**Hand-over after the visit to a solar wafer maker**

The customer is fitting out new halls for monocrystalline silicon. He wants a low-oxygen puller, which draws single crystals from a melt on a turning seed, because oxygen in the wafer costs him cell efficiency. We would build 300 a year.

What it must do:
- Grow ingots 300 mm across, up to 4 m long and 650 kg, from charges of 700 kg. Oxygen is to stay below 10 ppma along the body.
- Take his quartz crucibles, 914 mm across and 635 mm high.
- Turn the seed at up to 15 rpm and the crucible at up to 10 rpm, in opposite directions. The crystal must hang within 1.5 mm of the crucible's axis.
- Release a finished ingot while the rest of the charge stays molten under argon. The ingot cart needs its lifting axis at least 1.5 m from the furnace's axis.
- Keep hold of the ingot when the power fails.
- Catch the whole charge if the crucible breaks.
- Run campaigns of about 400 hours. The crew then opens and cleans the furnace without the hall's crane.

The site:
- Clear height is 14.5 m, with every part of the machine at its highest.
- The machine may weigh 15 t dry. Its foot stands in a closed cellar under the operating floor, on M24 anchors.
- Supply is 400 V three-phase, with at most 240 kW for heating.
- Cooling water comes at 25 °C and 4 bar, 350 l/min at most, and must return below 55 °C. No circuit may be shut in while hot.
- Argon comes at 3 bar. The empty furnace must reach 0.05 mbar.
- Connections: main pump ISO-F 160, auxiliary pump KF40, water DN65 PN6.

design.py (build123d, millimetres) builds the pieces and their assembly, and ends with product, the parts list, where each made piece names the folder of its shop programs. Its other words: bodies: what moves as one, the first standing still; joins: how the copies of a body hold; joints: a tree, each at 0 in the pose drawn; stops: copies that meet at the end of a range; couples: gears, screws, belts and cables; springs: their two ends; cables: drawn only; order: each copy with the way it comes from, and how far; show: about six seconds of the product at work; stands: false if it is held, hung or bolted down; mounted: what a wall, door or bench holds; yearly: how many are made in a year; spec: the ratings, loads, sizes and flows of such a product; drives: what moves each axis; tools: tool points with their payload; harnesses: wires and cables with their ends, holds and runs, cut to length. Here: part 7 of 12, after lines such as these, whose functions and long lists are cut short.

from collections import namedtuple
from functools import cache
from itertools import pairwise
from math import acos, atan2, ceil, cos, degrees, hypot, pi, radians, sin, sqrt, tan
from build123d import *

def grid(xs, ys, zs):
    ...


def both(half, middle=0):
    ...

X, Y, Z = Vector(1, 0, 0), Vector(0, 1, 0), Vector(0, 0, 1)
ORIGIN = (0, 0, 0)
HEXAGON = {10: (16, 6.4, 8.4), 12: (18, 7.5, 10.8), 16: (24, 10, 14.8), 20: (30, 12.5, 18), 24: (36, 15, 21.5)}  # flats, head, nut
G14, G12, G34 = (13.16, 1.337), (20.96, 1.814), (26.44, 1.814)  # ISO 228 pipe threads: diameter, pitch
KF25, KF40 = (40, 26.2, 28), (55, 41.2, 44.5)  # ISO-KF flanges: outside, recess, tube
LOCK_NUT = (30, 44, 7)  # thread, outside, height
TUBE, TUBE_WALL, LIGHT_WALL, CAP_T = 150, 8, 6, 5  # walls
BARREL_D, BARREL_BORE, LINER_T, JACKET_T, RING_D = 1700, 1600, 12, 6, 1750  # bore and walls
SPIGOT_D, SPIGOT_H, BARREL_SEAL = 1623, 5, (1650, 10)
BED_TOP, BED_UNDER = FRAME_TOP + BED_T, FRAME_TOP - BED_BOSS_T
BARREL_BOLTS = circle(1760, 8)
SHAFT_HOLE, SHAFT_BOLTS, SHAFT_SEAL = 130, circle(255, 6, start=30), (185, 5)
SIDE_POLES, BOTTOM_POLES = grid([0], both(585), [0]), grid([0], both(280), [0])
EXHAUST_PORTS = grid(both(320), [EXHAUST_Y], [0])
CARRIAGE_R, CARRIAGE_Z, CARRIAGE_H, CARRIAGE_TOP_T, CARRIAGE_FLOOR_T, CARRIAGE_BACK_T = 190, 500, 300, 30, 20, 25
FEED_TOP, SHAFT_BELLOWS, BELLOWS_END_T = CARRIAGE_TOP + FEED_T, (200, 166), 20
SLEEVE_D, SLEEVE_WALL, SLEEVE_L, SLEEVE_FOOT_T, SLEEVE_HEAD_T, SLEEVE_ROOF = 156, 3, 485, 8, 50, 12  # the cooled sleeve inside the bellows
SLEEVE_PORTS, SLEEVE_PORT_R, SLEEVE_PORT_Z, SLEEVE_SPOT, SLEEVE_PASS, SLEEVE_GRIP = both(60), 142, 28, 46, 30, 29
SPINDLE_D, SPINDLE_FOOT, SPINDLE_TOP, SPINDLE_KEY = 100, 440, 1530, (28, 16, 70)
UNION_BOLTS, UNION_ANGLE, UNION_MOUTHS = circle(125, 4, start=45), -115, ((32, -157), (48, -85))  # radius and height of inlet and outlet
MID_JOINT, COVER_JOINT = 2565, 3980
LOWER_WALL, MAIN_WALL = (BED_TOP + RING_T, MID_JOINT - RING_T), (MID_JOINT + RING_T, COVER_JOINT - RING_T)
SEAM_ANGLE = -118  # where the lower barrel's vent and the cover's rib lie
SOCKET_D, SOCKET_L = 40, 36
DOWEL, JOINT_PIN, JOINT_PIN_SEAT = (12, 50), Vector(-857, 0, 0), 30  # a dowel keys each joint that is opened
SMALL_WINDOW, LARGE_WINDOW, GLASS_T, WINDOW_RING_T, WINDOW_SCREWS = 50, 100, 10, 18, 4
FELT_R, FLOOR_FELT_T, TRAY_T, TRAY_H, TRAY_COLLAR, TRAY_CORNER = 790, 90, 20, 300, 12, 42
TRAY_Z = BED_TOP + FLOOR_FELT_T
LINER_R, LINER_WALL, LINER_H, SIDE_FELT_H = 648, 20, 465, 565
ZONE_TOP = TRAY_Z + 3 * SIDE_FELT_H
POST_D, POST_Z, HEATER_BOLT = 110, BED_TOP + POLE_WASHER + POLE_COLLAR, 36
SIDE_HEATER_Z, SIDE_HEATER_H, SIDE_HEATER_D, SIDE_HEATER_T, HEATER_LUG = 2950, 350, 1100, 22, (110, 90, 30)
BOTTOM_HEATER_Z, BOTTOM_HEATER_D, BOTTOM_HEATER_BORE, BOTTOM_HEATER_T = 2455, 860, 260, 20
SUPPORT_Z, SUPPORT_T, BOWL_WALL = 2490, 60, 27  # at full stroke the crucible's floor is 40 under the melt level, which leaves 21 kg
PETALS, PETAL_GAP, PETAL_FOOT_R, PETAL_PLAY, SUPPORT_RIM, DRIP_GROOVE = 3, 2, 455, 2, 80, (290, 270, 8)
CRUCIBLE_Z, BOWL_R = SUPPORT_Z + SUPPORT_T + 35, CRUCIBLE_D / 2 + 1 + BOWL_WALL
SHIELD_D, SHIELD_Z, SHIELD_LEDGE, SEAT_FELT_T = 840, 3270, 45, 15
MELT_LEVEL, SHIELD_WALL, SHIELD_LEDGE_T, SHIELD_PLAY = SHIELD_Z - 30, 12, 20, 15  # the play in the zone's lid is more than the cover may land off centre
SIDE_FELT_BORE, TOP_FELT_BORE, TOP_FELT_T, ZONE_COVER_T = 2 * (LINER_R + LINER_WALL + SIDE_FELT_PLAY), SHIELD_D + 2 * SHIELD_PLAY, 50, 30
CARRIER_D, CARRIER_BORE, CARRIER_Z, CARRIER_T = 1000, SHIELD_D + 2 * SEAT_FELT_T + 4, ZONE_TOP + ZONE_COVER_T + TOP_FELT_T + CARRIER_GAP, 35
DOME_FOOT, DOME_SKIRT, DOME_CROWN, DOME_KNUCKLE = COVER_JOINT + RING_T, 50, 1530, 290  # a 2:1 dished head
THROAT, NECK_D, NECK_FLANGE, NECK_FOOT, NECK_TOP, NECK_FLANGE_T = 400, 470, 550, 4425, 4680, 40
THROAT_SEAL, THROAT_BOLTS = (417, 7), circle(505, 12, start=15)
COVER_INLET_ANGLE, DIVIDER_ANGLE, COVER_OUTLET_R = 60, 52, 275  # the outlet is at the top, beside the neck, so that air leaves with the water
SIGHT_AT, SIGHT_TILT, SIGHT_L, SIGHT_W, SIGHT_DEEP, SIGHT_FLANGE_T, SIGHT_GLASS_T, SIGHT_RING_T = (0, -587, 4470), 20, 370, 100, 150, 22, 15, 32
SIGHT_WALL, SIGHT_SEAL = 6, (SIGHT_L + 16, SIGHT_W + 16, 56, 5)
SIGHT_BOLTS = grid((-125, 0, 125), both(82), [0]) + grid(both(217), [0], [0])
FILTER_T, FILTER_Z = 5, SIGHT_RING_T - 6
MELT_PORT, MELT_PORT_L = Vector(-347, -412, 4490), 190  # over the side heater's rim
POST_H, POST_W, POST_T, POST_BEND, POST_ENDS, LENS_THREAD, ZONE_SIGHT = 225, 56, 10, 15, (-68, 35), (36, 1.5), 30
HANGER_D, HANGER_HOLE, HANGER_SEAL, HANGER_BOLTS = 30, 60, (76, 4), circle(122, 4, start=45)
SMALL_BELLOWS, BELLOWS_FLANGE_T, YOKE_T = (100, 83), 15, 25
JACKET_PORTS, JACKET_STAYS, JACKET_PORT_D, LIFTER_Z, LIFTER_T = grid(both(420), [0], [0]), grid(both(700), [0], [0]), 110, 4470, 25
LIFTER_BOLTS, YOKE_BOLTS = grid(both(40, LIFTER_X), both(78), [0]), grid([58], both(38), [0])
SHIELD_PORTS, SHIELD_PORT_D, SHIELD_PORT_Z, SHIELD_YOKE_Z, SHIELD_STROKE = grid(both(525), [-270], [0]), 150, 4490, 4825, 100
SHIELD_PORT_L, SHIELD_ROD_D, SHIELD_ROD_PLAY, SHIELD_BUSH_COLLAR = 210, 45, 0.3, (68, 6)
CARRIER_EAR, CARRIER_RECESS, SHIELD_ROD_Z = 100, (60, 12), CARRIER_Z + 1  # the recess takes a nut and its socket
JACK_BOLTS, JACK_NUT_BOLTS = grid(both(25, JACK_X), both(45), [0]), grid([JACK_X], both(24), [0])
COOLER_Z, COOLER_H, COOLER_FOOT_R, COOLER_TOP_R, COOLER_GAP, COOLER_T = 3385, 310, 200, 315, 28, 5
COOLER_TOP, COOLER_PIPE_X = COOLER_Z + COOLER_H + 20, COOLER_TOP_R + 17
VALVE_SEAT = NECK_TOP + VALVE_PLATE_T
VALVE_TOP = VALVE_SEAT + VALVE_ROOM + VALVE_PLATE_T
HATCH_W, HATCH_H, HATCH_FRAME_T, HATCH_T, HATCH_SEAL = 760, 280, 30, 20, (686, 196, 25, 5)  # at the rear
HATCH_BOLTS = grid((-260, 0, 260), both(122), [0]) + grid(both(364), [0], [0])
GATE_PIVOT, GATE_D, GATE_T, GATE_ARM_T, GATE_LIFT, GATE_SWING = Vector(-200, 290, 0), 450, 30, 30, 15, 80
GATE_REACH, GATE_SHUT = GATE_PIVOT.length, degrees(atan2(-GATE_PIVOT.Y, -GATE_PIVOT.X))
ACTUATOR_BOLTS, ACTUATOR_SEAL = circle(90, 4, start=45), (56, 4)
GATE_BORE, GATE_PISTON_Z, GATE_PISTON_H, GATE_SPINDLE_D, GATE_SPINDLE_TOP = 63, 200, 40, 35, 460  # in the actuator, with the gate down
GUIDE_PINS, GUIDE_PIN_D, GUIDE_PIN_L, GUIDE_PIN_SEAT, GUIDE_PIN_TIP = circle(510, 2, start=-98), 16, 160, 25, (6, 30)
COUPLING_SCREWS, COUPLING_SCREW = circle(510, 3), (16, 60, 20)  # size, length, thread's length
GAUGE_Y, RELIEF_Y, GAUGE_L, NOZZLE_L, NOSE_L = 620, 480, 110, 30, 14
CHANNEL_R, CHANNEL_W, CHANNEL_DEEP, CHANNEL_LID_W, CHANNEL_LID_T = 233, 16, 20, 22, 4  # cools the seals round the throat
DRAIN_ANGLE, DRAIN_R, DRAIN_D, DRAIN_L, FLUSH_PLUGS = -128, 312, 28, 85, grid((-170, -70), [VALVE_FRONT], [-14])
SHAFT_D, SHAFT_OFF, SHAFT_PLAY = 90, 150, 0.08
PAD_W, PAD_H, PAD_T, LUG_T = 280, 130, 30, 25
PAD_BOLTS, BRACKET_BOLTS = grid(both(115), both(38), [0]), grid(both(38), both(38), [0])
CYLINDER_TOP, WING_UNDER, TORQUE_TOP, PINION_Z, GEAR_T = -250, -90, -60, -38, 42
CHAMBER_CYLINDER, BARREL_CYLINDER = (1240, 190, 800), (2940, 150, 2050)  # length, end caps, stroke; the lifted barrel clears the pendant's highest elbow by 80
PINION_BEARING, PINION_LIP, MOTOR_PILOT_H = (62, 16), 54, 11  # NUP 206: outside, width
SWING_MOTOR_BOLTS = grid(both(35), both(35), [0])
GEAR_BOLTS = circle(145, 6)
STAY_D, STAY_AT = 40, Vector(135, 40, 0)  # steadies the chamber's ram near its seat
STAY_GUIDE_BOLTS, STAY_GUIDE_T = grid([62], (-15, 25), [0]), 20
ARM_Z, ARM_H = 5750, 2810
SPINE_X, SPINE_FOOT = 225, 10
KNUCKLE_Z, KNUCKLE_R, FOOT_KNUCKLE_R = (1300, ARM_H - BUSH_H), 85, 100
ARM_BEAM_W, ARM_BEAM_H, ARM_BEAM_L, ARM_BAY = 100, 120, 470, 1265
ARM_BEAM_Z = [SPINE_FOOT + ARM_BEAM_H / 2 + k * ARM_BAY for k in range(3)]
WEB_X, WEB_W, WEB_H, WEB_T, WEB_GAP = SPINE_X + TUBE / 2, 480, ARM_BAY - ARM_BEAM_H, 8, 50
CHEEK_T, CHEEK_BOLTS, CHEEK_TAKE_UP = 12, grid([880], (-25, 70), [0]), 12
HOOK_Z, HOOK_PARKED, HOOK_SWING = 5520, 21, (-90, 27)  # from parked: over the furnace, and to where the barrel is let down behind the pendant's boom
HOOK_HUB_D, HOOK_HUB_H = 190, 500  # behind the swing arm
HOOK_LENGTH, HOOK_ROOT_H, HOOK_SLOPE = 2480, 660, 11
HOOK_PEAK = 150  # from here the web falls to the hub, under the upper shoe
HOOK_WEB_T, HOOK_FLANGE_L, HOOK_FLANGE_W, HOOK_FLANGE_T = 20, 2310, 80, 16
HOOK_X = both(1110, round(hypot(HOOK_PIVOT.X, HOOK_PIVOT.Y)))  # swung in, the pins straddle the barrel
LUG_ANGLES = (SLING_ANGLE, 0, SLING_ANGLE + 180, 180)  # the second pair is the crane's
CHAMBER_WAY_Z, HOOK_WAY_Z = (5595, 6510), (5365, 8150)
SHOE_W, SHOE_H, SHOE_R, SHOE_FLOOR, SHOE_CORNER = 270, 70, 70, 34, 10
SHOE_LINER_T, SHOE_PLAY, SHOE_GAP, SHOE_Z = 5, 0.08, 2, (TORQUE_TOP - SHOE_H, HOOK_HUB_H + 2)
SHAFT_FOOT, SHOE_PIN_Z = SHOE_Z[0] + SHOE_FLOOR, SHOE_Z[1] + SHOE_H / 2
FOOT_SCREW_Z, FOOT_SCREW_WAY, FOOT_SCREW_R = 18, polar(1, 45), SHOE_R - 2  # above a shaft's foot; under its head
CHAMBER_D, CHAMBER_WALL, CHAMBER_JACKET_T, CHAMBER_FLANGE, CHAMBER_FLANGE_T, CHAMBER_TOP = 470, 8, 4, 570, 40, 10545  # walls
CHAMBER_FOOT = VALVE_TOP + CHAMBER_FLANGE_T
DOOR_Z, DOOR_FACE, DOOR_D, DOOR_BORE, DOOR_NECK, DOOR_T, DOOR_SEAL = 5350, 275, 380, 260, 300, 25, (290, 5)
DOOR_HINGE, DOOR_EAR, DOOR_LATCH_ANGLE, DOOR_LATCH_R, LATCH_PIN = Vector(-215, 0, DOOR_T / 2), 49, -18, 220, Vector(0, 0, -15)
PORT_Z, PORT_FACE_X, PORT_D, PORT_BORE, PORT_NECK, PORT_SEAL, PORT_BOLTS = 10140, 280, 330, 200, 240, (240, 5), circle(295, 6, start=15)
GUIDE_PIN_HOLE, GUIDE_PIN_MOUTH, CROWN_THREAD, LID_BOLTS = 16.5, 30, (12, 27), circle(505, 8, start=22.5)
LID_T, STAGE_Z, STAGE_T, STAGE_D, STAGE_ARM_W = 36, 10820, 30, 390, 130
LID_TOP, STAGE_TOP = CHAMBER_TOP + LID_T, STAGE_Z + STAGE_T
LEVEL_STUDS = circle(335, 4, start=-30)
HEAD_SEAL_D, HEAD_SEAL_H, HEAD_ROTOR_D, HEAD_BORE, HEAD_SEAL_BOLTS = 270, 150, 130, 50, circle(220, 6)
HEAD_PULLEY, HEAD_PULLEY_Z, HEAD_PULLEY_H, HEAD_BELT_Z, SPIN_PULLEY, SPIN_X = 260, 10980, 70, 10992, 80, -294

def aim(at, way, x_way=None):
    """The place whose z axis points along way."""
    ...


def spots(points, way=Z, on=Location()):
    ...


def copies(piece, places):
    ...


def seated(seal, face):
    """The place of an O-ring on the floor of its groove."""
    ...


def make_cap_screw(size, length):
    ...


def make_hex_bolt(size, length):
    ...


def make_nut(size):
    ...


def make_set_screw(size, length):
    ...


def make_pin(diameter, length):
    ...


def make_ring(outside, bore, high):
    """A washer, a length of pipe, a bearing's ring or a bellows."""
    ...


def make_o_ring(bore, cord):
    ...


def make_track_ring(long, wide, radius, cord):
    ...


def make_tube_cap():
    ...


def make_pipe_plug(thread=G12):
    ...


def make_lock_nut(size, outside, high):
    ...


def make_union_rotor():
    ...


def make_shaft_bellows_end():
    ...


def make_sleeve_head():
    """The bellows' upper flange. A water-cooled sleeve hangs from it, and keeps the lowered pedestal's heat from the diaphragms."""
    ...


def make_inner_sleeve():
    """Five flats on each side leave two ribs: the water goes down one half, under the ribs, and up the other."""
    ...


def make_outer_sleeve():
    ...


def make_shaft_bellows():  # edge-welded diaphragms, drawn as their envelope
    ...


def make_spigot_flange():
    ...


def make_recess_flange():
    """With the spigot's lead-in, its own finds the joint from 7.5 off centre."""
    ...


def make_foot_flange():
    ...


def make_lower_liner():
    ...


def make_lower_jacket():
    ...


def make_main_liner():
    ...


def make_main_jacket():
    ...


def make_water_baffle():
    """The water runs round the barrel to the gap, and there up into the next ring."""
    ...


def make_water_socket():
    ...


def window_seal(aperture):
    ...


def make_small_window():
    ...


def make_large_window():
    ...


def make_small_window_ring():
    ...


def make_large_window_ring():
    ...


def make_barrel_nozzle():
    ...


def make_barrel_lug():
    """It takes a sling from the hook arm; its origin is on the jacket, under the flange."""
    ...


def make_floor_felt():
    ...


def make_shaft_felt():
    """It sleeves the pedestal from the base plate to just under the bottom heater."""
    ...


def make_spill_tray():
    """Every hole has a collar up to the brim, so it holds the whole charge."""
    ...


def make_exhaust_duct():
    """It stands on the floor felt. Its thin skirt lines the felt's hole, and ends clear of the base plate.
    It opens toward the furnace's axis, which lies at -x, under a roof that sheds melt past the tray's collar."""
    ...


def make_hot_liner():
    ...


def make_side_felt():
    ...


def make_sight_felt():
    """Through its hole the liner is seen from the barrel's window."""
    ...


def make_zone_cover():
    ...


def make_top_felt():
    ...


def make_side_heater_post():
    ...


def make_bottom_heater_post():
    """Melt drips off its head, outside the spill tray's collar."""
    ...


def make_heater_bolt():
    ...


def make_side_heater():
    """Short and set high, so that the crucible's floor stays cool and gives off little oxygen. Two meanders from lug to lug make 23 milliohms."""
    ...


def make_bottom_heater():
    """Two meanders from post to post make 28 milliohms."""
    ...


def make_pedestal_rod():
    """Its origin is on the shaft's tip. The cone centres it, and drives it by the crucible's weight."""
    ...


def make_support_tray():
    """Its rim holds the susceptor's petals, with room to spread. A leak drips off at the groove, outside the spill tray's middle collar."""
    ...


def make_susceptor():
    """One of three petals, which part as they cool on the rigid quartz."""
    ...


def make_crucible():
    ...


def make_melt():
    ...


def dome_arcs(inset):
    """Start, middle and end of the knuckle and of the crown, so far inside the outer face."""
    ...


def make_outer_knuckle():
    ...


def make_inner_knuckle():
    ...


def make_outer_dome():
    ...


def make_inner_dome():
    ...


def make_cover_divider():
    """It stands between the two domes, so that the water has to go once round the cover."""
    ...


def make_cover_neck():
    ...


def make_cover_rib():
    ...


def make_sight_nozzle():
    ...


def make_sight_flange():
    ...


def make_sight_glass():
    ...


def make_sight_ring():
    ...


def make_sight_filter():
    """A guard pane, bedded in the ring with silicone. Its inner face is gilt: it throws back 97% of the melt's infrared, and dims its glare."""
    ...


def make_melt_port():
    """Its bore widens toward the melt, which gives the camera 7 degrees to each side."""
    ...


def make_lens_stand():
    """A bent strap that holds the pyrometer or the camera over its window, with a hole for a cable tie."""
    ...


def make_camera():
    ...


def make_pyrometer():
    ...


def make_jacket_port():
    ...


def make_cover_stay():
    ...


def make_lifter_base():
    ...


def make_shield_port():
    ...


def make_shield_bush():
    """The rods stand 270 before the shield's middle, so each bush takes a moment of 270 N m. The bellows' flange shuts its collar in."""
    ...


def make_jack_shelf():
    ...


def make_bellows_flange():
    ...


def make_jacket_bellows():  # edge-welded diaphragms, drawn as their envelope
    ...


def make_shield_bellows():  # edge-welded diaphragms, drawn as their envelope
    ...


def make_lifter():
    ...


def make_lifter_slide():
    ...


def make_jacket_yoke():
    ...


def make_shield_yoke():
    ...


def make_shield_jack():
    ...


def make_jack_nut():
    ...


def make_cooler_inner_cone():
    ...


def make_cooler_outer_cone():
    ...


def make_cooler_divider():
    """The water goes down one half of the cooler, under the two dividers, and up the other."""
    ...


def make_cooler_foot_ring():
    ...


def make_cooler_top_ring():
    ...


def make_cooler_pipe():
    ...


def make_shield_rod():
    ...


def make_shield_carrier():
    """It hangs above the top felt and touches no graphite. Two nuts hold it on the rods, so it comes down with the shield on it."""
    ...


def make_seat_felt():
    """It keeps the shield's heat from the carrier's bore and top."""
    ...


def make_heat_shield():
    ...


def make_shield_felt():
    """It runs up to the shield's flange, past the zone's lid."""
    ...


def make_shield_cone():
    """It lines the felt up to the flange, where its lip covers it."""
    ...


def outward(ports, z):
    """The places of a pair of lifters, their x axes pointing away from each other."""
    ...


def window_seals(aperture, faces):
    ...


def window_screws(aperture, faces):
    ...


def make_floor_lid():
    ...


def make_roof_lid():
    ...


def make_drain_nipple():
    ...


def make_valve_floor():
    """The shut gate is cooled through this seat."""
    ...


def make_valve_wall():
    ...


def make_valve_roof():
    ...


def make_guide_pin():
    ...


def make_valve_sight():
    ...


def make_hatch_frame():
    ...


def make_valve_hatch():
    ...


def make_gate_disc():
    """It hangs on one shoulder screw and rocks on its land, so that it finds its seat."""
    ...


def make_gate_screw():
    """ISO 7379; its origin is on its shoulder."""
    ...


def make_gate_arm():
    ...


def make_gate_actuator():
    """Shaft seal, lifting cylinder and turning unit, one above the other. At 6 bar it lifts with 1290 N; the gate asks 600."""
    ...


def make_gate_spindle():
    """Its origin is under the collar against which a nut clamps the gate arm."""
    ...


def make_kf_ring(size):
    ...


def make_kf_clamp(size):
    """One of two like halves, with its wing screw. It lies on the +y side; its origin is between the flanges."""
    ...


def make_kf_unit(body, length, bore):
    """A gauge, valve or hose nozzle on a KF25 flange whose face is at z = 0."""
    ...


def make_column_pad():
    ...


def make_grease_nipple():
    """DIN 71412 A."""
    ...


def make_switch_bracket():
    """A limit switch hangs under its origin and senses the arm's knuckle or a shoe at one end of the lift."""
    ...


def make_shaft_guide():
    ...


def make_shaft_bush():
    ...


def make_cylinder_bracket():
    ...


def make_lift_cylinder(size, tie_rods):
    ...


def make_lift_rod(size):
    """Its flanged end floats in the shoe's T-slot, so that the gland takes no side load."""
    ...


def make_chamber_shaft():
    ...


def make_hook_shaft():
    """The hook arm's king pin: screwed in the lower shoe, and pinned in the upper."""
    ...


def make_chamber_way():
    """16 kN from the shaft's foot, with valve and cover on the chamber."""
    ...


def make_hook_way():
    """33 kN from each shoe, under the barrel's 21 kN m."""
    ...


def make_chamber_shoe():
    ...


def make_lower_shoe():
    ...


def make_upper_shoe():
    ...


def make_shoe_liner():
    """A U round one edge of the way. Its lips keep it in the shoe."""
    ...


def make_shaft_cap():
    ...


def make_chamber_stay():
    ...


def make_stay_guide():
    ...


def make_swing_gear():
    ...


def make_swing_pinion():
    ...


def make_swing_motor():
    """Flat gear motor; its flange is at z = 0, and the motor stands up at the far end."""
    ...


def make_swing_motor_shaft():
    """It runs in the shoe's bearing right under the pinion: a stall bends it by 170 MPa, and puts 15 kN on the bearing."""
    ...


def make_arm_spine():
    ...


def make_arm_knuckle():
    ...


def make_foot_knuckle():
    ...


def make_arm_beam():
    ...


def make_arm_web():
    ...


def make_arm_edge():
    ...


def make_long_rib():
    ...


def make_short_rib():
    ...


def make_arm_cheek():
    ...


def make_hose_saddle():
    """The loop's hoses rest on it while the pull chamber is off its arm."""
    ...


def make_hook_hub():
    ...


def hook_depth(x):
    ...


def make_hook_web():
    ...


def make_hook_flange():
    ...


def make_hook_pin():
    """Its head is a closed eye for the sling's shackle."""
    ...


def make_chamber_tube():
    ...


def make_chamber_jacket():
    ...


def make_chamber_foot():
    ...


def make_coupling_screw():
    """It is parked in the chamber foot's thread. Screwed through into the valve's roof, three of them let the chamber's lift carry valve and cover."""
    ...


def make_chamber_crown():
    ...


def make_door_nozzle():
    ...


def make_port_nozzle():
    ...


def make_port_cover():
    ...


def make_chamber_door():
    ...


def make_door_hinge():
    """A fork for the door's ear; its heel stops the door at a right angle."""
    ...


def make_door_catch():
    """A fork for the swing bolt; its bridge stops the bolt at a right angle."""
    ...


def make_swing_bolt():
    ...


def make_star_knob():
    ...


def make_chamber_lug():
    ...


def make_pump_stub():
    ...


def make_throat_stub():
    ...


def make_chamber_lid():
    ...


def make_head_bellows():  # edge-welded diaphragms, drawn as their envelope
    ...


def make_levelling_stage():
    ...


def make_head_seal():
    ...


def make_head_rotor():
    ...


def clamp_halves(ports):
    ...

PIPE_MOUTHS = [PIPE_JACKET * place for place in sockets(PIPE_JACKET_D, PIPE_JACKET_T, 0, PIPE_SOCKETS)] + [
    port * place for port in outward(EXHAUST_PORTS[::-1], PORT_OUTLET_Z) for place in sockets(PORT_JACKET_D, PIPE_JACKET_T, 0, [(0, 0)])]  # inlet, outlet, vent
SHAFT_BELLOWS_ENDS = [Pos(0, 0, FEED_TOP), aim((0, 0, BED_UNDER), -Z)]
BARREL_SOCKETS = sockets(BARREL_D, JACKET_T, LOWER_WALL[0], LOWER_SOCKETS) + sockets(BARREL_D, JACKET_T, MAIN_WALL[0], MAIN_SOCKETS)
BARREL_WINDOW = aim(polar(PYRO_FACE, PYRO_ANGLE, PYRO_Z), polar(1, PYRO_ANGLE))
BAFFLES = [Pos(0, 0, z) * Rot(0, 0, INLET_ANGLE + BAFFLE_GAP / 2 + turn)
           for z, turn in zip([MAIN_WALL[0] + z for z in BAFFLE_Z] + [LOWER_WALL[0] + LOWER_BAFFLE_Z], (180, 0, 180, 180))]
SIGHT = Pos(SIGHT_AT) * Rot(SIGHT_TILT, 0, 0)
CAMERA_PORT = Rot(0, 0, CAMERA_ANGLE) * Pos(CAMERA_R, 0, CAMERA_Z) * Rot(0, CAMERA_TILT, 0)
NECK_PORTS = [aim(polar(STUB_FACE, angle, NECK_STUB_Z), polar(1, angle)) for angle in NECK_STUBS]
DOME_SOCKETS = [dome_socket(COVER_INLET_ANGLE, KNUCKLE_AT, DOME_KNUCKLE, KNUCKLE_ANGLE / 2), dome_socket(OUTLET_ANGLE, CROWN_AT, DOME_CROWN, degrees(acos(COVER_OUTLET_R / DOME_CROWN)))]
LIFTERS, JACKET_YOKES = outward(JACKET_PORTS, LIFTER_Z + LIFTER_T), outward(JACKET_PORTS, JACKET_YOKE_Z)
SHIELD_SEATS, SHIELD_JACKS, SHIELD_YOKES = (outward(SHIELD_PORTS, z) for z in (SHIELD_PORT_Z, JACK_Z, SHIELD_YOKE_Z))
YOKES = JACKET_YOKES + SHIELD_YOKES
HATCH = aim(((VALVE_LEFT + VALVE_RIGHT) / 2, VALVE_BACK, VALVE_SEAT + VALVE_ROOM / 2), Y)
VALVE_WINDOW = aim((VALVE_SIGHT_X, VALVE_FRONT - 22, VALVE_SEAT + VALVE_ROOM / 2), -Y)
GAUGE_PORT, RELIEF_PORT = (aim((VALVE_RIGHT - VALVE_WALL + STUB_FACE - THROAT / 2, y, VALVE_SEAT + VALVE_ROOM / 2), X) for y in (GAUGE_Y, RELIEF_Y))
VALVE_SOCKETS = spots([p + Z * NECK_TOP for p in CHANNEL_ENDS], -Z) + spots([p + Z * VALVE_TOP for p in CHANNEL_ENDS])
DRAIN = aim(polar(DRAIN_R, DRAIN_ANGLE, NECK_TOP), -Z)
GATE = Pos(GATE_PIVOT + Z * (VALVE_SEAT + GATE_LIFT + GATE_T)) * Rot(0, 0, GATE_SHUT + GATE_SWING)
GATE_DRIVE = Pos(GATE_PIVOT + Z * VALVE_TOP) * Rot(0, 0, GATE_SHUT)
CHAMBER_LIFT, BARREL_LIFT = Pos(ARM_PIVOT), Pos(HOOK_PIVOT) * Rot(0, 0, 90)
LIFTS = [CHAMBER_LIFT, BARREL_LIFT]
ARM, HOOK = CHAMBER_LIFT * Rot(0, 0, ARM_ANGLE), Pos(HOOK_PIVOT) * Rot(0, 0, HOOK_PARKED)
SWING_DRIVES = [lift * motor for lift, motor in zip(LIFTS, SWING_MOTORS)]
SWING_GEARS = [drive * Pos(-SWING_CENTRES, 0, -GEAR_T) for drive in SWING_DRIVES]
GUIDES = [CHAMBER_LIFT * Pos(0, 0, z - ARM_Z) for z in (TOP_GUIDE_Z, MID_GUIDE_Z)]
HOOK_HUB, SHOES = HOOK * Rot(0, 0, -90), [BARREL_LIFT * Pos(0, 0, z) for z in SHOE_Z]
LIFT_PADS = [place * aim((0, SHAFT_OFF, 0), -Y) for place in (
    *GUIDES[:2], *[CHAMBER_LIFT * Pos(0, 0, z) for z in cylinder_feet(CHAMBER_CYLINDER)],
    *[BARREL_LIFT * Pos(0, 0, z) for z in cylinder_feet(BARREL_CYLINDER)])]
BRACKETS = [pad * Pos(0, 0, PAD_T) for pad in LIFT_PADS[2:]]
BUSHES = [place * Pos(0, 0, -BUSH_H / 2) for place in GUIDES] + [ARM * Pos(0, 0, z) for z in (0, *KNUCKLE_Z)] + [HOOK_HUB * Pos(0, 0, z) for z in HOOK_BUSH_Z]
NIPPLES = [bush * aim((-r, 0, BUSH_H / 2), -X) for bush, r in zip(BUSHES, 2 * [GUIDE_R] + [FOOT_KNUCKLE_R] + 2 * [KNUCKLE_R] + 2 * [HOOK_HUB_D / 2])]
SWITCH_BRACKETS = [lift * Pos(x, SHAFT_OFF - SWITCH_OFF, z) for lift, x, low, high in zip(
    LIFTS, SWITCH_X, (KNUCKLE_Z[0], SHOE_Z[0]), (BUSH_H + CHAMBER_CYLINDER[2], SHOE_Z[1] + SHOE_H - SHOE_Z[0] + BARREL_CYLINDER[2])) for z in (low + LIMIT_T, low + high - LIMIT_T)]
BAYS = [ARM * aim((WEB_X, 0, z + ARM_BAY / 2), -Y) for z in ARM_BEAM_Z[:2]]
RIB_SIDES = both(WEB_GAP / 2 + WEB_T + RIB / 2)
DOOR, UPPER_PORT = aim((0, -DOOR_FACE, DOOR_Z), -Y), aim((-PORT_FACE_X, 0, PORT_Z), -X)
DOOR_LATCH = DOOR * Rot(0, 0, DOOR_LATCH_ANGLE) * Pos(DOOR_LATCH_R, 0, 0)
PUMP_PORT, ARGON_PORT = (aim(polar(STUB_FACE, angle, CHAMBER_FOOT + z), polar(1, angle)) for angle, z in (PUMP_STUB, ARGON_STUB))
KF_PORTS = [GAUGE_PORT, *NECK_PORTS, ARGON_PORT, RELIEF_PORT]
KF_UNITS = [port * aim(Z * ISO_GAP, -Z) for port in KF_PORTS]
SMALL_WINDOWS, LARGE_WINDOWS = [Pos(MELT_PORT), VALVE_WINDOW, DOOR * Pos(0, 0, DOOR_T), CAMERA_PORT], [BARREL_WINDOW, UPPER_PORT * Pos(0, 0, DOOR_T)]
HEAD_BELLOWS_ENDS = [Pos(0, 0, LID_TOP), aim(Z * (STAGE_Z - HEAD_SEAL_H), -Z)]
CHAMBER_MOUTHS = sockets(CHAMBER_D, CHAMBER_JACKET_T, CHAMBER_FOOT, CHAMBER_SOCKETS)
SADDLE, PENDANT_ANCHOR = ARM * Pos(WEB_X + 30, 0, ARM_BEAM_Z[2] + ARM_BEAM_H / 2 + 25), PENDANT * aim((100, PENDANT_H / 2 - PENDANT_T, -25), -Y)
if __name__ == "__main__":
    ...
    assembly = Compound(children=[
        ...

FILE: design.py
        Pos(0, 0, SPINDLE_FOOT) * make_union_rotor(),  # Water union rotor-1
        *copies(make_cap_screw(8, 25), spots([p + Z * (CARRIAGE_Z - CARRIAGE_FLOOR_T - 12) for p in UNION_BOLTS], -Z)),  # Cap screw M8x25
        SHAFT_BELLOWS_ENDS[0] * make_shaft_bellows_end(),  # Shaft bellows end-1
        SHAFT_BELLOWS_ENDS[1] * make_sleeve_head(),  # Sleeve head-1
        SHAFT_BELLOWS_ENDS[1] * make_inner_sleeve(),  # Inner sleeve-1
        SHAFT_BELLOWS_ENDS[1] * Pos(0, 0, SLEEVE_HEAD_T) * make_outer_sleeve(),  # Outer sleeve-1
        *copies(make_o_ring(*SHAFT_SEAL), [end * seated(SHAFT_SEAL, aim(ORIGIN, -Z)) for end in SHAFT_BELLOWS_ENDS]),  # Shaft bellows seal
        Pos(0, 0, FEED_TOP + BELLOWS_END_T) * make_shaft_bellows(),  # Shaft bellows-1
        *copies(make_cap_screw(10, 45), spots([p + Z * (BELLOWS_END_T - 11) for p in SHAFT_BOLTS], Z, SHAFT_BELLOWS_ENDS[0])),  # Cap screw M10x45
        *copies(make_cap_screw(10, 45), spots([p + Z * SLEEVE_GRIP for p in SHAFT_BOLTS], Z, SHAFT_BELLOWS_ENDS[1])),  # Cap screw M10x45

        aim(Z * BED_TOP, -Z) * make_foot_flange(),  # Foot flange-1
        *copies(make_cap_screw(20, 70), spots([p + Z * LOWER_WALL[0] for p in BARREL_BOLTS])),  # Cap screw M20x70
        Pos(0, 0, LOWER_WALL[0]) * make_lower_liner(),  # Lower liner-1
        Pos(0, 0, LOWER_WALL[0]) * make_lower_jacket(),  # Lower jacket-1
        *copies(make_spigot_flange(), [Pos(0, 0, z) for z in (MID_JOINT, COVER_JOINT)]),  # Spigot flange
        *copies(make_recess_flange(), [aim(Z * z, -Z) for z in (MID_JOINT, COVER_JOINT)]),  # Recess flange
        *copies(make_pin(*DOWEL), [Pos(JOINT_PIN + Z * (z - JOINT_PIN_SEAT)) for z in (MID_JOINT, COVER_JOINT)]),  # Dowel pin
        *copies(make_o_ring(*BARREL_SEAL), [seated(BARREL_SEAL, Pos(0, 0, z)) for z in (BED_TOP, MID_JOINT, COVER_JOINT)]),  # Barrel seal
        Pos(0, 0, MAIN_WALL[0]) * make_main_liner(),  # Main liner-1
        Pos(0, 0, MAIN_WALL[0]) * make_main_jacket(),  # Main jacket-1
        *copies(make_water_baffle(), BAFFLES),  # Water baffle
        *copies(make_water_socket(), BARREL_SOCKETS),  # Water socket
        *copies(make_pipe_plug(G34), [place * Pos(0, 0, SOCKET_L) for place in (BARREL_SOCKETS[2], PIPE_MOUTHS[2])]),  # Vent plug
        BARREL_WINDOW * make_barrel_nozzle(),  # Barrel nozzle-1
        *copies(make_barrel_lug(), [Rot(0, 0, angle) * aim((BARREL_D / 2, 0, MAIN_WALL[1]), -Y) for angle in LUG_ANGLES]),  # Barrel lug
        Pos(0, 0, BED_TOP) * make_floor_felt(),  # Floor felt-1
        Pos(0, 0, BED_TOP) * make_shaft_felt(),  # Shaft felt-1
        Pos(0, 0, TRAY_Z) * make_spill_tray(),  # Spill tray-1
        *copies(make_exhaust_duct(), [aim(p + Z * TRAY_Z, Z, p.normalized()) for p in EXHAUST_PORTS]),  # Exhaust duct
        *copies(make_hot_liner(), [Pos(0, 0, TRAY_Z + TRAY_H + k * LINER_H) for k in range(3)]),  # Hot liner
        *copies(make_side_felt(), [Pos(0, 0, TRAY_Z + k * SIDE_FELT_H) for k in range(2)]),  # Side felt
        Pos(0, 0, ZONE_TOP - SIDE_FELT_H) * make_sight_felt(),  # Sight felt-1
        Pos(0, 0, ZONE_TOP) * make_zone_cover(),  # Zone cover-1
        Pos(0, 0, ZONE_TOP + ZONE_COVER_T) * make_top_felt(),  # Top felt-1
        *copies(make_side_heater_post(), [Pos(p + Z * POST_Z) for p in SIDE_POLES]),  # Side heater post
        *copies(make_bottom_heater_post(), [Pos(p + Z * POST_Z) for p in BOTTOM_POLES]),  # Bottom heater post
        Pos(0, 0, SIDE_HEATER_Z) * make_side_heater(),  # Side heater-1
        Pos(0, 0, BOTTOM_HEATER_Z) * make_bottom_heater(),  # Bottom heater-1
        *copies(make_heater_bolt(), spots([p + Z * (SIDE_HEATER_Z + HEATER_LUG[2]) for p in SIDE_POLES] + [p + Z * (BOTTOM_HEATER_Z + BOTTOM_HEATER_T) for p in BOTTOM_POLES])),  # Heater bolt
        Pos(0, 0, SPINDLE_TOP) * make_pedestal_rod(),  # Pedestal rod-1
        Pos(0, 0, SUPPORT_Z) * make_support_tray(),  # Support tray-1
        *copies(make_susceptor(), [Pos(0, 0, CRUCIBLE_Z) * Rot(0, 0, 360 * k / PETALS) for k in range(PETALS)]),  # Susceptor
        Pos(0, 0, CRUCIBLE_Z) * make_crucible(),  # Crucible-1
        Pos(0, 0, CRUCIBLE_Z) * make_melt(),  # Melt-1

        Pos(0, 0, DOME_FOOT) * make_inner_dome(),  # Inner dome-1
        Pos(0, 0, DOME_FOOT) * make_outer_dome(),  # Outer dome-1
        Pos(0, 0, DOME_FOOT) * make_inner_knuckle(),  # Inner knuckle-1
        Pos(0, 0, DOME_FOOT) * make_outer_knuckle(),  # Outer knuckle-1
        Rot(0, 0, DIVIDER_ANGLE) * aim(Z * DOME_FOOT, -Y) * make_cover_divider(),  # Cover divider-1
        Pos(0, 0, NECK_FOOT) * make_cover_neck(),  # Cover neck-1
        *copies(make_throat_stub(), NECK_PORTS),  # Throat stub
        *copies(make_cover_rib(), [Rot(0, 0, angle) * aim((NECK_D / 2, 0, DOME_FOOT + dome_arcs(0)[1][2].Y), -Y) for angle in (SEAM_ANGLE, SEAM_ANGLE + 180)]),  # Cover rib
        *copies(make_water_socket(), DOME_SOCKETS),  # Water socket
        SIGHT * Pos(0, 0, -SIGHT_DEEP) * make_sight_nozzle(),  # Sight nozzle-1
        SIGHT * make_sight_flange(),  # Sight flange-1
        *copies(make_track_ring(*SIGHT_SEAL), [SIGHT * Pos(0, 0, SIGHT_FLANGE_T) * seated((0, SIGHT_SEAL[3]), face) for face in (Location(), aim(Z * SIGHT_GLASS_T, -Z))]),  # Sight seal
        SIGHT * Pos(0, 0, SIGHT_FLANGE_T) * make_sight_glass(),  # Sight glass-1
        SIGHT * Pos(0, 0, SIGHT_FLANGE_T) * make_sight_ring(),  # Sight ring-1
        SIGHT * Pos(0, 0, SIGHT_FLANGE_T + FILTER_Z) * make_sight_filter(),  # Sight filter-1
        *copies(make_cap_screw(8, 45), spots(SIGHT_BOLTS, Z, SIGHT * Pos(0, 0, SIGHT_FLANGE_T + SIGHT_RING_T))),  # Cap screw M8x45
        *copies(make_melt_port(), [Pos(MELT_PORT), CAMERA_PORT]),  # Melt port
        *copies(make_lens_stand(), [Pos(MELT_PORT), CAMERA_PORT]),  # Lens stand
        Pos(MELT_PORT + Z * (POST_H + POST_T)) * make_pyrometer(),  # Pyrometer-1
        CAMERA_PORT * Pos(0, 0, POST_H + POST_T) * make_camera(),  # Camera-1
        *copies(make_jacket_port(), spots([p + Z * LIFTER_Z for p in JACKET_PORTS], -Z)),  # Jacket port
        *copies(make_cover_stay(), outward(JACKET_STAYS, LIFTER_Z)),  # Cover stay
        *copies(make_lifter_base(), outward(JACKET_PORTS, LIFTER_Z)),  # Lifter base
        *copies(make_shield_port(), SHIELD_SEATS),  # Shield port
        *copies(make_jack_shelf(), SHIELD_JACKS),  # Jack shelf
        *copies(make_bellows_flange(), LIFTERS + SHIELD_SEATS),  # Bellows flange
        *copies(make_o_ring(*HANGER_SEAL), [place * seated(HANGER_SEAL, aim(ORIGIN, -Z)) for place in LIFTERS + SHIELD_SEATS]),  # Bellows seal
        *copies(make_cap_screw(6, 25), [place * Pos(p + Z * BELLOWS_FLANGE_T) for place in LIFTERS + SHIELD_SEATS for p in HANGER_BOLTS]),  # Cap screw M6x25
        *copies(make_jacket_bellows(), [place * Pos(0, 0, BELLOWS_FLANGE_T) for place in LIFTERS]),  # Jacket bellows
        *copies(make_shield_bellows(), [place * Pos(0, 0, BELLOWS_FLANGE_T) for place in SHIELD_SEATS]),  # Shield bellows
        *copies(make_lifter(), LIFTERS),  # Lifter
        *copies(make_lifter_slide(), [place * Pos(0, 0, YOKE_T) for place in JACKET_YOKES]),  # Lifter slide
        *copies(make_cap_screw(10, 35), [place * Pos(p + Z * 20) for place in LIFTERS for p in LIFTER_BOLTS]),  # Cap screw M10x35
        *copies(make_jacket_yoke(), JACKET_YOKES),  # Jacket yoke
        *copies(make_cap_screw(8, 45), [screw for place in JACKET_YOKES for screw in spots(YOKE_BOLTS, -Z, place)]),  # Cap screw M8x45
        *copies(make_shield_jack(), SHIELD_JACKS),  # Shield jack
        *copies(make_jack_nut(), SHIELD_YOKES),  # Jack nut
        *copies(make_cap_screw(8, 25), [place * Pos(p + Z * 12) for place in SHIELD_JACKS for p in JACK_BOLTS]),  # Cap screw M8x25
        *copies(make_cap_screw(6, 25), [end * Pos(p + Z * BELLOWS_FLANGE_T) for end in HEAD_BELLOWS_ENDS for p in HANGER_BOLTS]),  # Cap screw M6x25
        *copies(make_shield_yoke(), SHIELD_YOKES),  # Shield yoke
        *copies(make_o_ring(HANGER_D - 1, 3), [place * Pos(0, 0, 5) for place in YOKES]),  # Hanger seal
        *copies(make_lock_nut(*LOCK_NUT), [place * Pos(0, 0, YOKE_T) for place in YOKES]),  # Lock nut M30
        *copies(make_set_screw(8, 12), [place * aim((0, -HANGER_D / 2 - 12, 16), -Y) for place in YOKES]),  # Set screw M8x12
        Pos(0, 0, COOLER_Z) * make_cooler_inner_cone(),  # Cooler inner cone-1
        Pos(0, 0, COOLER_Z) * make_cooler_outer_cone(),  # Cooler outer cone-1
        *copies(make_cooler_divider(), [Rot(0, 0, angle) * aim(Z * COOLER_Z, -Y) for angle in both(90)]),  # Cooler divider
        aim(Z * COOLER_Z, -Z) * make_cooler_foot_ring(),  # Cooler foot ring-1
        Pos(0, 0, COOLER_Z + COOLER_H) * make_cooler_top_ring(),  # Cooler top ring-1
        *copies(make_cooler_pipe(), outward(grid(both(COOLER_PIPE_X), [0], [0]), COOLER_TOP)),  # Cooler pipe
        Pos(0, 0, CARRIER_Z) * make_shield_carrier(),  # Shield carrier-1
        *copies(make_shield_rod(), outward(SHIELD_PORTS, SHIELD_ROD_Z)),  # Shield rod
        *copies(make_lock_nut(*LOCK_NUT), spots([p + Z * (CARRIER_Z + CARRIER_RECESS[1]) for p in SHIELD_PORTS], -Z)),  # Lock nut M30
        Pos(0, 0, CARRIER_Z) * make_seat_felt(),  # Seat felt-1
        *copies(make_shield_bush(), outward(SHIELD_PORTS, SHIELD_PORT_Z - SHIELD_BUSH_COLLAR[1] - 0.2)),  # Shield bush
        Pos(0, 0, SHIELD_Z) * make_heat_shield(),  # Heat shield-1
        Pos(0, 0, SHIELD_Z + SHIELD_WALL) * make_shield_felt(),  # Shield felt-1
        Pos(0, 0, SHIELD_Z + SHIELD_WALL) * make_shield_cone(),  # Shield cone-1

        Pos(0, 0, NECK_TOP) * make_valve_floor(),  # Valve floor-1
        Pos(0, 0, VALVE_SEAT) * make_valve_wall(),  # Valve wall-1
        Pos(0, 0, VALVE_TOP) * make_valve_roof(),  # Valve roof-1
        Pos(0, 0, NECK_TOP) * make_floor_lid(),  # Floor lid-1
        Pos(0, 0, VALVE_TOP - CHANNEL_LID_T) * make_roof_lid(),  # Roof lid-1
        *copies(make_water_socket(), VALVE_SOCKETS),  # Water socket
        DRAIN * make_drain_nipple(),  # Drain nipple-1
        *copies(make_pipe_plug(), [DRAIN * Pos(0, 0, DRAIN_L), *spots([p + Z * VALVE_TOP for p in FLUSH_PLUGS], -Y)]),  # Pipe plug
        *copies(make_o_ring(*THROAT_SEAL), [seated(THROAT_SEAL, Pos(0, 0, z)) for z in (NECK_TOP, VALVE_SEAT, VALVE_TOP)]),  # Throat seal
        *copies(make_cap_screw(12, 60), spots([p + Z * (NECK_TOP - NECK_FLANGE_T) for p in THROAT_BOLTS], -Z)),  # Cap screw M12x60
        *copies(make_guide_pin(), [Pos(p + Z * (VALVE_TOP - GUIDE_PIN_SEAT)) for p in GUIDE_PINS]),  # Guide pin
        VALVE_WINDOW * make_valve_sight(),  # Valve sight-1
        GAUGE_PORT * make_throat_stub(),  # Throat stub-4
        *copies(make_kf_ring(KF25), KF_PORTS),  # Port ring
        *copies(make_kf_clamp(KF25), clamp_halves(KF_PORTS)),  # Port clamp
        *copies(make_kf_unit(55, GAUGE_L, 40), KF_UNITS[:2]),  # Vacuum gauge
        *copies(make_kf_unit(38, 65, 40), [KF_UNITS[2], KF_UNITS[5]]),  # Relief valve
        *copies(make_kf_unit(28, NOZZLE_L, NOZZLE_L + NOSE_L), KF_UNITS[3:5]),  # Argon nozzle
        HATCH * make_hatch_frame(),  # Hatch frame-1

        seated((0, HATCH_SEAL[3]), HATCH * Pos(0, 0, HATCH_FRAME_T)) * make_track_ring(*HATCH_SEAL),  # Hatch seal-1
        HATCH * Pos(0, 0, HATCH_FRAME_T) * make_valve_hatch(),  # Valve hatch-1
        *copies(make_cap_screw(10, 35), spots(HATCH_BOLTS, Z, HATCH * Pos(0, 0, HATCH_FRAME_T + HATCH_T))),  # Cap screw M10x35
        GATE * Pos(GATE_REACH, 0, -GATE_T) * make_gate_disc(),  # Gate disc-1
        GATE * make_gate_arm(),  # Gate arm-1
        GATE * Pos(GATE_REACH, 0, 0) * make_gate_screw(),  # Gate screw-1
        GATE * aim(ORIGIN, -Z) * make_lock_nut(*LOCK_NUT),  # Lock nut M30-8
        GATE_DRIVE * make_gate_actuator(),  # Gate actuator-1
        GATE_DRIVE * Pos(0, 0, GATE_PISTON_Z + GATE_LIFT) * make_ring(GATE_BORE - 0.1, 24.1, GATE_PISTON_H),  # Gate piston-1
        GATE * Pos(0, 0, GATE_ARM_T) * make_gate_spindle(),  # Gate spindle-1
        seated(ACTUATOR_SEAL, GATE_DRIVE) * make_o_ring(*ACTUATOR_SEAL),  # Seal 56x4-1
        *copies(make_cap_screw(8, 25), spots([p + Z * 12 for p in ACTUATOR_BOLTS], Z, GATE_DRIVE)),  # Cap screw M8x25

        *copies(make_column_pad(), LIFT_PADS),  # Column pad
        *copies(make_cap_screw(16, 50), [pad * Pos(p + Z * (PAD_T + LUG_T)) for pad in LIFT_PADS for p in PAD_BOLTS]),  # Cap screw M16x50
        GUIDES[0] * make_shaft_guide(),  # Top guide-1
        GUIDES[1] * make_shaft_guide(),  # Shaft guide-1
        *copies(make_shaft_bush(), BUSHES),  # Shaft bush
        *copies(make_grease_nipple(), NIPPLES),  # Grease nipple
        *copies(make_switch_bracket(), SWITCH_BRACKETS),  # Switch bracket
        *copies(make_cylinder_bracket(), BRACKETS),  # Cylinder bracket
        *copies(make_cap_screw(16, 50), [place for bracket in BRACKETS for place in spots(BRACKET_BOLTS, -Z, bracket)]),  # Cap screw M16x50
        CHAMBER_LIFT * make_lift_cylinder(CHAMBER_CYLINDER, True),  # Chamber cylinder-1
        CHAMBER_LIFT * make_lift_rod(CHAMBER_CYLINDER),  # Chamber piston rod-1
        BARREL_LIFT * make_lift_cylinder(BARREL_CYLINDER, False),  # Barrel cylinder-1
        BARREL_LIFT * make_lift_rod(BARREL_CYLINDER),  # Barrel piston rod-1
        CHAMBER_LIFT * Pos(0, 0, SHAFT_FOOT) * make_chamber_shaft(),  # Chamber shaft-1
        BARREL_LIFT * Pos(0, 0, SHAFT_FOOT) * make_hook_shaft(),  # Hook shaft-1
        CHAMBER_LIFT * Pos(0, 0, ARM_H + 1) * make_shaft_cap(),  # Shaft cap-1
        CHAMBER_LIFT * Pos(0, 0, ARM_H + 46) * make_hex_bolt(24, 80),  # Hex bolt M24x80-11
        CHAMBER_LIFT * Pos(0, 0, SHOE_Z[0]) * make_chamber_shoe(),  # Chamber shoe-1
        *copies(make_cap_screw(16, 50), [lift * aim(Z * (SHAFT_FOOT + FOOT_SCREW_Z) - FOOT_SCREW_WAY * FOOT_SCREW_R, -FOOT_SCREW_WAY) for lift in LIFTS]),  # Cap screw M16x50
        CHAMBER_LIFT * Pos(STAY_AT + Z * WING_UNDER) * make_chamber_stay(),  # Chamber stay-1
        CHAMBER_LIFT * Pos(0, 0, CHAMBER_WAY_Z[0] - ARM_Z) * make_chamber_way(),  # Chamber way-1
        BARREL_LIFT * Pos(0, 0, HOOK_WAY_Z[0] - HOOK_Z) * make_hook_way(),  # Hook way-1
        SHOES[0] * make_lower_shoe(),  # Lower shoe-1
        SHOES[1] * make_upper_shoe(),  # Upper shoe-1
        *copies(make_shoe_liner(), [place * Pos(0, 0, SHOE_H / 2) * Rot(0, turn, 0) for place in (*SHOES, CHAMBER_LIFT * Pos(0, 0, SHOE_Z[0])) for turn in (0, 180)]),  # Shoe liner
        BARREL_LIFT * aim(((GUIDE_PIN_TIP[1] - GUIDE_PIN_L) / 2, 0, SHOE_PIN_Z), X) * make_guide_pin(),  # Guide pin-3
        *copies(make_cap_screw(16, 50), [CHAMBER_LIFT * Pos(STAY_AT + Z * TORQUE_TOP)]),  # Cap screw M16x50
        CHAMBER_LIFT * Pos(0, 0, CYLINDER_TOP) * make_stay_guide(),  # Stay guide-1
        *copies(make_cap_screw(10, 35), [CHAMBER_LIFT * Pos(p + Z * (CYLINDER_TOP + STAY_GUIDE_T)) for p in STAY_GUIDE_BOLTS]),  # Cap screw M10x35
        *copies(make_ring(120, SHAFT_D, 11), [lift * Pos(0, 0, TORQUE_TOP) for lift in LIFTS]),  # Thrust seat
        *copies(make_ring(120, SHAFT_D + 2, 11), [lift * Pos(0, 0, TORQUE_TOP + 11) for lift in LIFTS]),  # Thrust race
        *copies(make_swing_motor(), [drive * Pos(0, 0, WING_UNDER) for drive in SWING_DRIVES]),  # Swing motor
        *copies(make_swing_motor_shaft(), [drive * Pos(0, 0, WING_UNDER) for drive in SWING_DRIVES]),  # Swing motor shaft
        *copies(make_ring(62, 40.3, 16), [drive * Pos(0, 0, WING_UNDER + MOTOR_PILOT_H) for drive in SWING_DRIVES]),  # Bearing outer ring
        *copies(make_ring(40.2, 30, 16), [drive * Pos(0, 0, WING_UNDER + MOTOR_PILOT_H) for drive in SWING_DRIVES]),  # Bearing inner ring
        *copies(make_cap_screw(8, 45), [drive * Pos(p + Z * TORQUE_TOP) for drive in SWING_DRIVES for p in SWING_MOTOR_BOLTS]),  # Cap screw M8x45
        *copies(make_swing_pinion(), [drive * Pos(0, 0, PINION_Z) for drive in SWING_DRIVES]),  # Swing pinion
        aim((SPIN_X, -24.5, HEAD_BELT_Z + 42), -Y) * make_set_screw(8, 12),  # Set screw M8x12-6
        *copies(make_swing_gear(), SWING_GEARS),  # Swing gear
        *copies(make_cap_screw(10, 45), [gear * aim(p + Z * 11, -Z) for gear in SWING_GEARS for p in GEAR_BOLTS]),  # Cap screw M10x45
        ARM * make_foot_knuckle(),  # Foot knuckle-1
        *copies(make_arm_knuckle(), [ARM * Pos(0, 0, z) for z in KNUCKLE_Z]),  # Arm knuckle
        ARM * Pos(SPINE_X, 0, SPINE_FOOT) * make_arm_spine(),  # Arm spine-1
        *copies(make_tube_cap(), [ARM * Pos(SPINE_X, 0, z) for z in (SPINE_FOOT - CAP_T, ARM_H)]),  # Tube cap
        *copies(make_arm_beam(), [ARM * Pos(WEB_X, 0, z) for z in ARM_BEAM_Z]),  # Arm beam
        *copies(make_arm_web(), [bay * Pos(0, 0, z) for z in (-WEB_GAP / 2 - WEB_T, WEB_GAP / 2) for bay in BAYS]),  # Arm web
        *copies(make_arm_edge(), [ARM * Pos(WEB_X + WEB_W, 0, z + ARM_BAY / 2) for z in ARM_BEAM_Z[:2]]),  # Arm edge
        *copies(make_long_rib(), [bay * Pos(192, y, z) * Rot(0, 0, 35) for z in RIB_SIDES for bay in BAYS for y in both(430)]),  # Long rib
        *copies(make_short_rib(), [bay * Pos(200, 0, z) * Rot(0, 0, -52) for z in RIB_SIDES for bay in BAYS]),  # Short rib
        *copies(make_arm_cheek(), [ARM * aim((CHEEK_BOLTS[0].X, y, z), -Y) for y in (ARM_BEAM_W / 2 + CHEEK_T, -ARM_BEAM_W / 2) for z in ARM_BEAM_Z]),  # Arm cheek
        SADDLE * make_hose_saddle(),  # Hose saddle-1
        HOOK_HUB * make_hook_hub(),  # Hook hub-1
        HOOK * aim((0, 0, HOOK_FLANGE_T), -Y) * make_hook_web(),  # Hook web-1
        HOOK * Pos(HOOK_HUB_D / 2, 0, 0) * make_hook_flange(),  # Hook flange-1
        HOOK * Pos(HOOK_PEAK, 0, HOOK_FLANGE_T + hook_depth(HOOK_PEAK)) * Rot(0, HOOK_SLOPE, 0) * make_hook_flange(),  # Hook flange-2
        *copies(make_hook_pin(), [HOOK * Pos(x, 0, 0) for x in HOOK_X]),  # Hook pin

        Pos(0, 0, VALVE_TOP) * make_chamber_foot(),  # Chamber foot-1
        *copies(make_coupling_screw(), spots([p + Z * (CHAMBER_FOOT + COUPLING_SCREW[1] - COUPLING_SCREW[2]) for p in COUPLING_SCREWS])),  # Coupling screw
        Pos(0, 0, CHAMBER_FOOT) * make_chamber_tube(),  # Chamber tube-1
        Pos(0, 0, CHAMBER_FOOT) * make_chamber_jacket(),  # Chamber jacket-1
        Pos(0, 0, CHAMBER_TOP) * make_chamber_crown(),  # Chamber crown-1
        seated(THROAT_SEAL, Pos(0, 0, CHAMBER_TOP)) * make_o_ring(*THROAT_SEAL),  # Throat seal-4
        *copies(make_water_socket(), CHAMBER_MOUTHS),  # Water socket
        PUMP_PORT * make_pump_stub(),  # Pump stub-1
        *copies(make_throat_stub(), [ARGON_PORT, RELIEF_PORT]),  # Throat stub
        *copies(make_chamber_lug(), [ARM * Pos(CHEEK_BOLTS[0].X, 0, z) for z in ARM_BEAM_Z]),  # Chamber lug
        *copies(make_cap_screw(16, 50), [ARM * aim((p.X, side * (ARM_BEAM_W / 2 + CHEEK_T), z + p.Y), Y * side) for side in (1, -1) for z in ARM_BEAM_Z for p in CHEEK_BOLTS]),  # Cap screw M16x50
        DOOR * make_door_nozzle(),  # Door nozzle-1
        seated(DOOR_SEAL, DOOR) * make_o_ring(*DOOR_SEAL),  # Door seal-1
        DOOR * Pos(DOOR_HINGE) * make_door_hinge(),  # Door hinge-1
        DOOR * aim(DOOR_HINGE - Y * 90, Y) * make_pin(12, 180),  # Door pin-1
        DOOR_LATCH * make_door_catch(),  # Door catch-1
        DOOR * make_chamber_door(),  # Chamber door-1
        DOOR_LATCH * aim(LATCH_PIN - Y * 25, Y) * make_pin(*DOWEL),  # Dowel pin-3
        DOOR_LATCH * Pos(LATCH_PIN) * make_swing_bolt(),  # Swing bolt-1
        DOOR_LATCH * Pos(0, 0, DOOR_T) * make_star_knob(),  # Door knob-1
        UPPER_PORT * make_port_nozzle(),  # Port nozzle-1
        seated(PORT_SEAL, UPPER_PORT) * make_o_ring(*PORT_SEAL),  # Seal 240x5-3
        UPPER_PORT * make_port_cover(),  # Port cover-1
        *copies(make_cap_screw(10, 35), spots([p + Z * (DOOR_T - 11) for p in PORT_BOLTS], Z, UPPER_PORT)),  # Cap screw M10x35
        *copies(make_small_window(), SMALL_WINDOWS),  # Small window
        *copies(make_o_ring(*window_seal(SMALL_WINDOW)), window_seals(SMALL_WINDOW, SMALL_WINDOWS)),  # Seal 56x4
        *copies(make_small_window_ring(), SMALL_WINDOWS),  # Small window ring
        *copies(make_cap_screw(6, 25), window_screws(SMALL_WINDOW, SMALL_WINDOWS)),  # Cap screw M6x25
        *copies(make_large_window(), LARGE_WINDOWS),  # Large window
        *copies(make_o_ring(*window_seal(LARGE_WINDOW)), window_seals(LARGE_WINDOW, LARGE_WINDOWS)),  # Large window seal
        *copies(make_large_window_ring(), LARGE_WINDOWS),  # Large window ring
        *copies(make_cap_screw(6, 25), window_screws(LARGE_WINDOW, LARGE_WINDOWS)),  # Cap screw M6x25

        Pos(0, 0, CHAMBER_TOP) * make_chamber_lid(),  # Chamber lid-1
        *copies(make_cap_screw(12, 60), spots([p + Z * LID_TOP for p in LID_BOLTS])),  # Cap screw M12x60
        *copies(make_pin(20, -320), spots([p + Z * (LID_TOP + 301) for p in LEVEL_STUDS])),  # Levelling stud
        *copies(make_nut(20), spots([p + Z * z for z in (LID_TOP, STAGE_Z - HEXAGON[20][2], STAGE_TOP) for p in LEVEL_STUDS])),  # Levelling nut
        Pos(0, 0, LID_TOP + BELLOWS_FLANGE_T) * make_head_bellows(),  # Head bellows-1
        *copies(make_bellows_flange(), HEAD_BELLOWS_ENDS),  # Bellows flange
        *copies(make_o_ring(*HANGER_SEAL), [end * seated(HANGER_SEAL, aim(ORIGIN, -Z)) for end in HEAD_BELLOWS_ENDS]),  # Bellows seal
        *copies(make_cap_screw(6, 25), [screw for place in SHIELD_YOKES for screw in spots([p - Z * 10 for p in JACK_NUT_BOLTS], -Z, place)]),  # Cap screw M6x25
        Pos(0, 0, STAGE_Z) * make_levelling_stage(),  # Levelling stage-1
        Pos(0, 0, STAGE_Z) * make_head_seal(),  # Head seal-1
        Pos(0, 0, HEAD_PULLEY_Z) * make_head_rotor(),  # Head seal rotor-1
        *copies(make_cap_screw(10, 35), spots([p + Z * (STAGE_TOP - 11) for p in HEAD_SEAL_BOLTS])),  # Cap screw M10x35
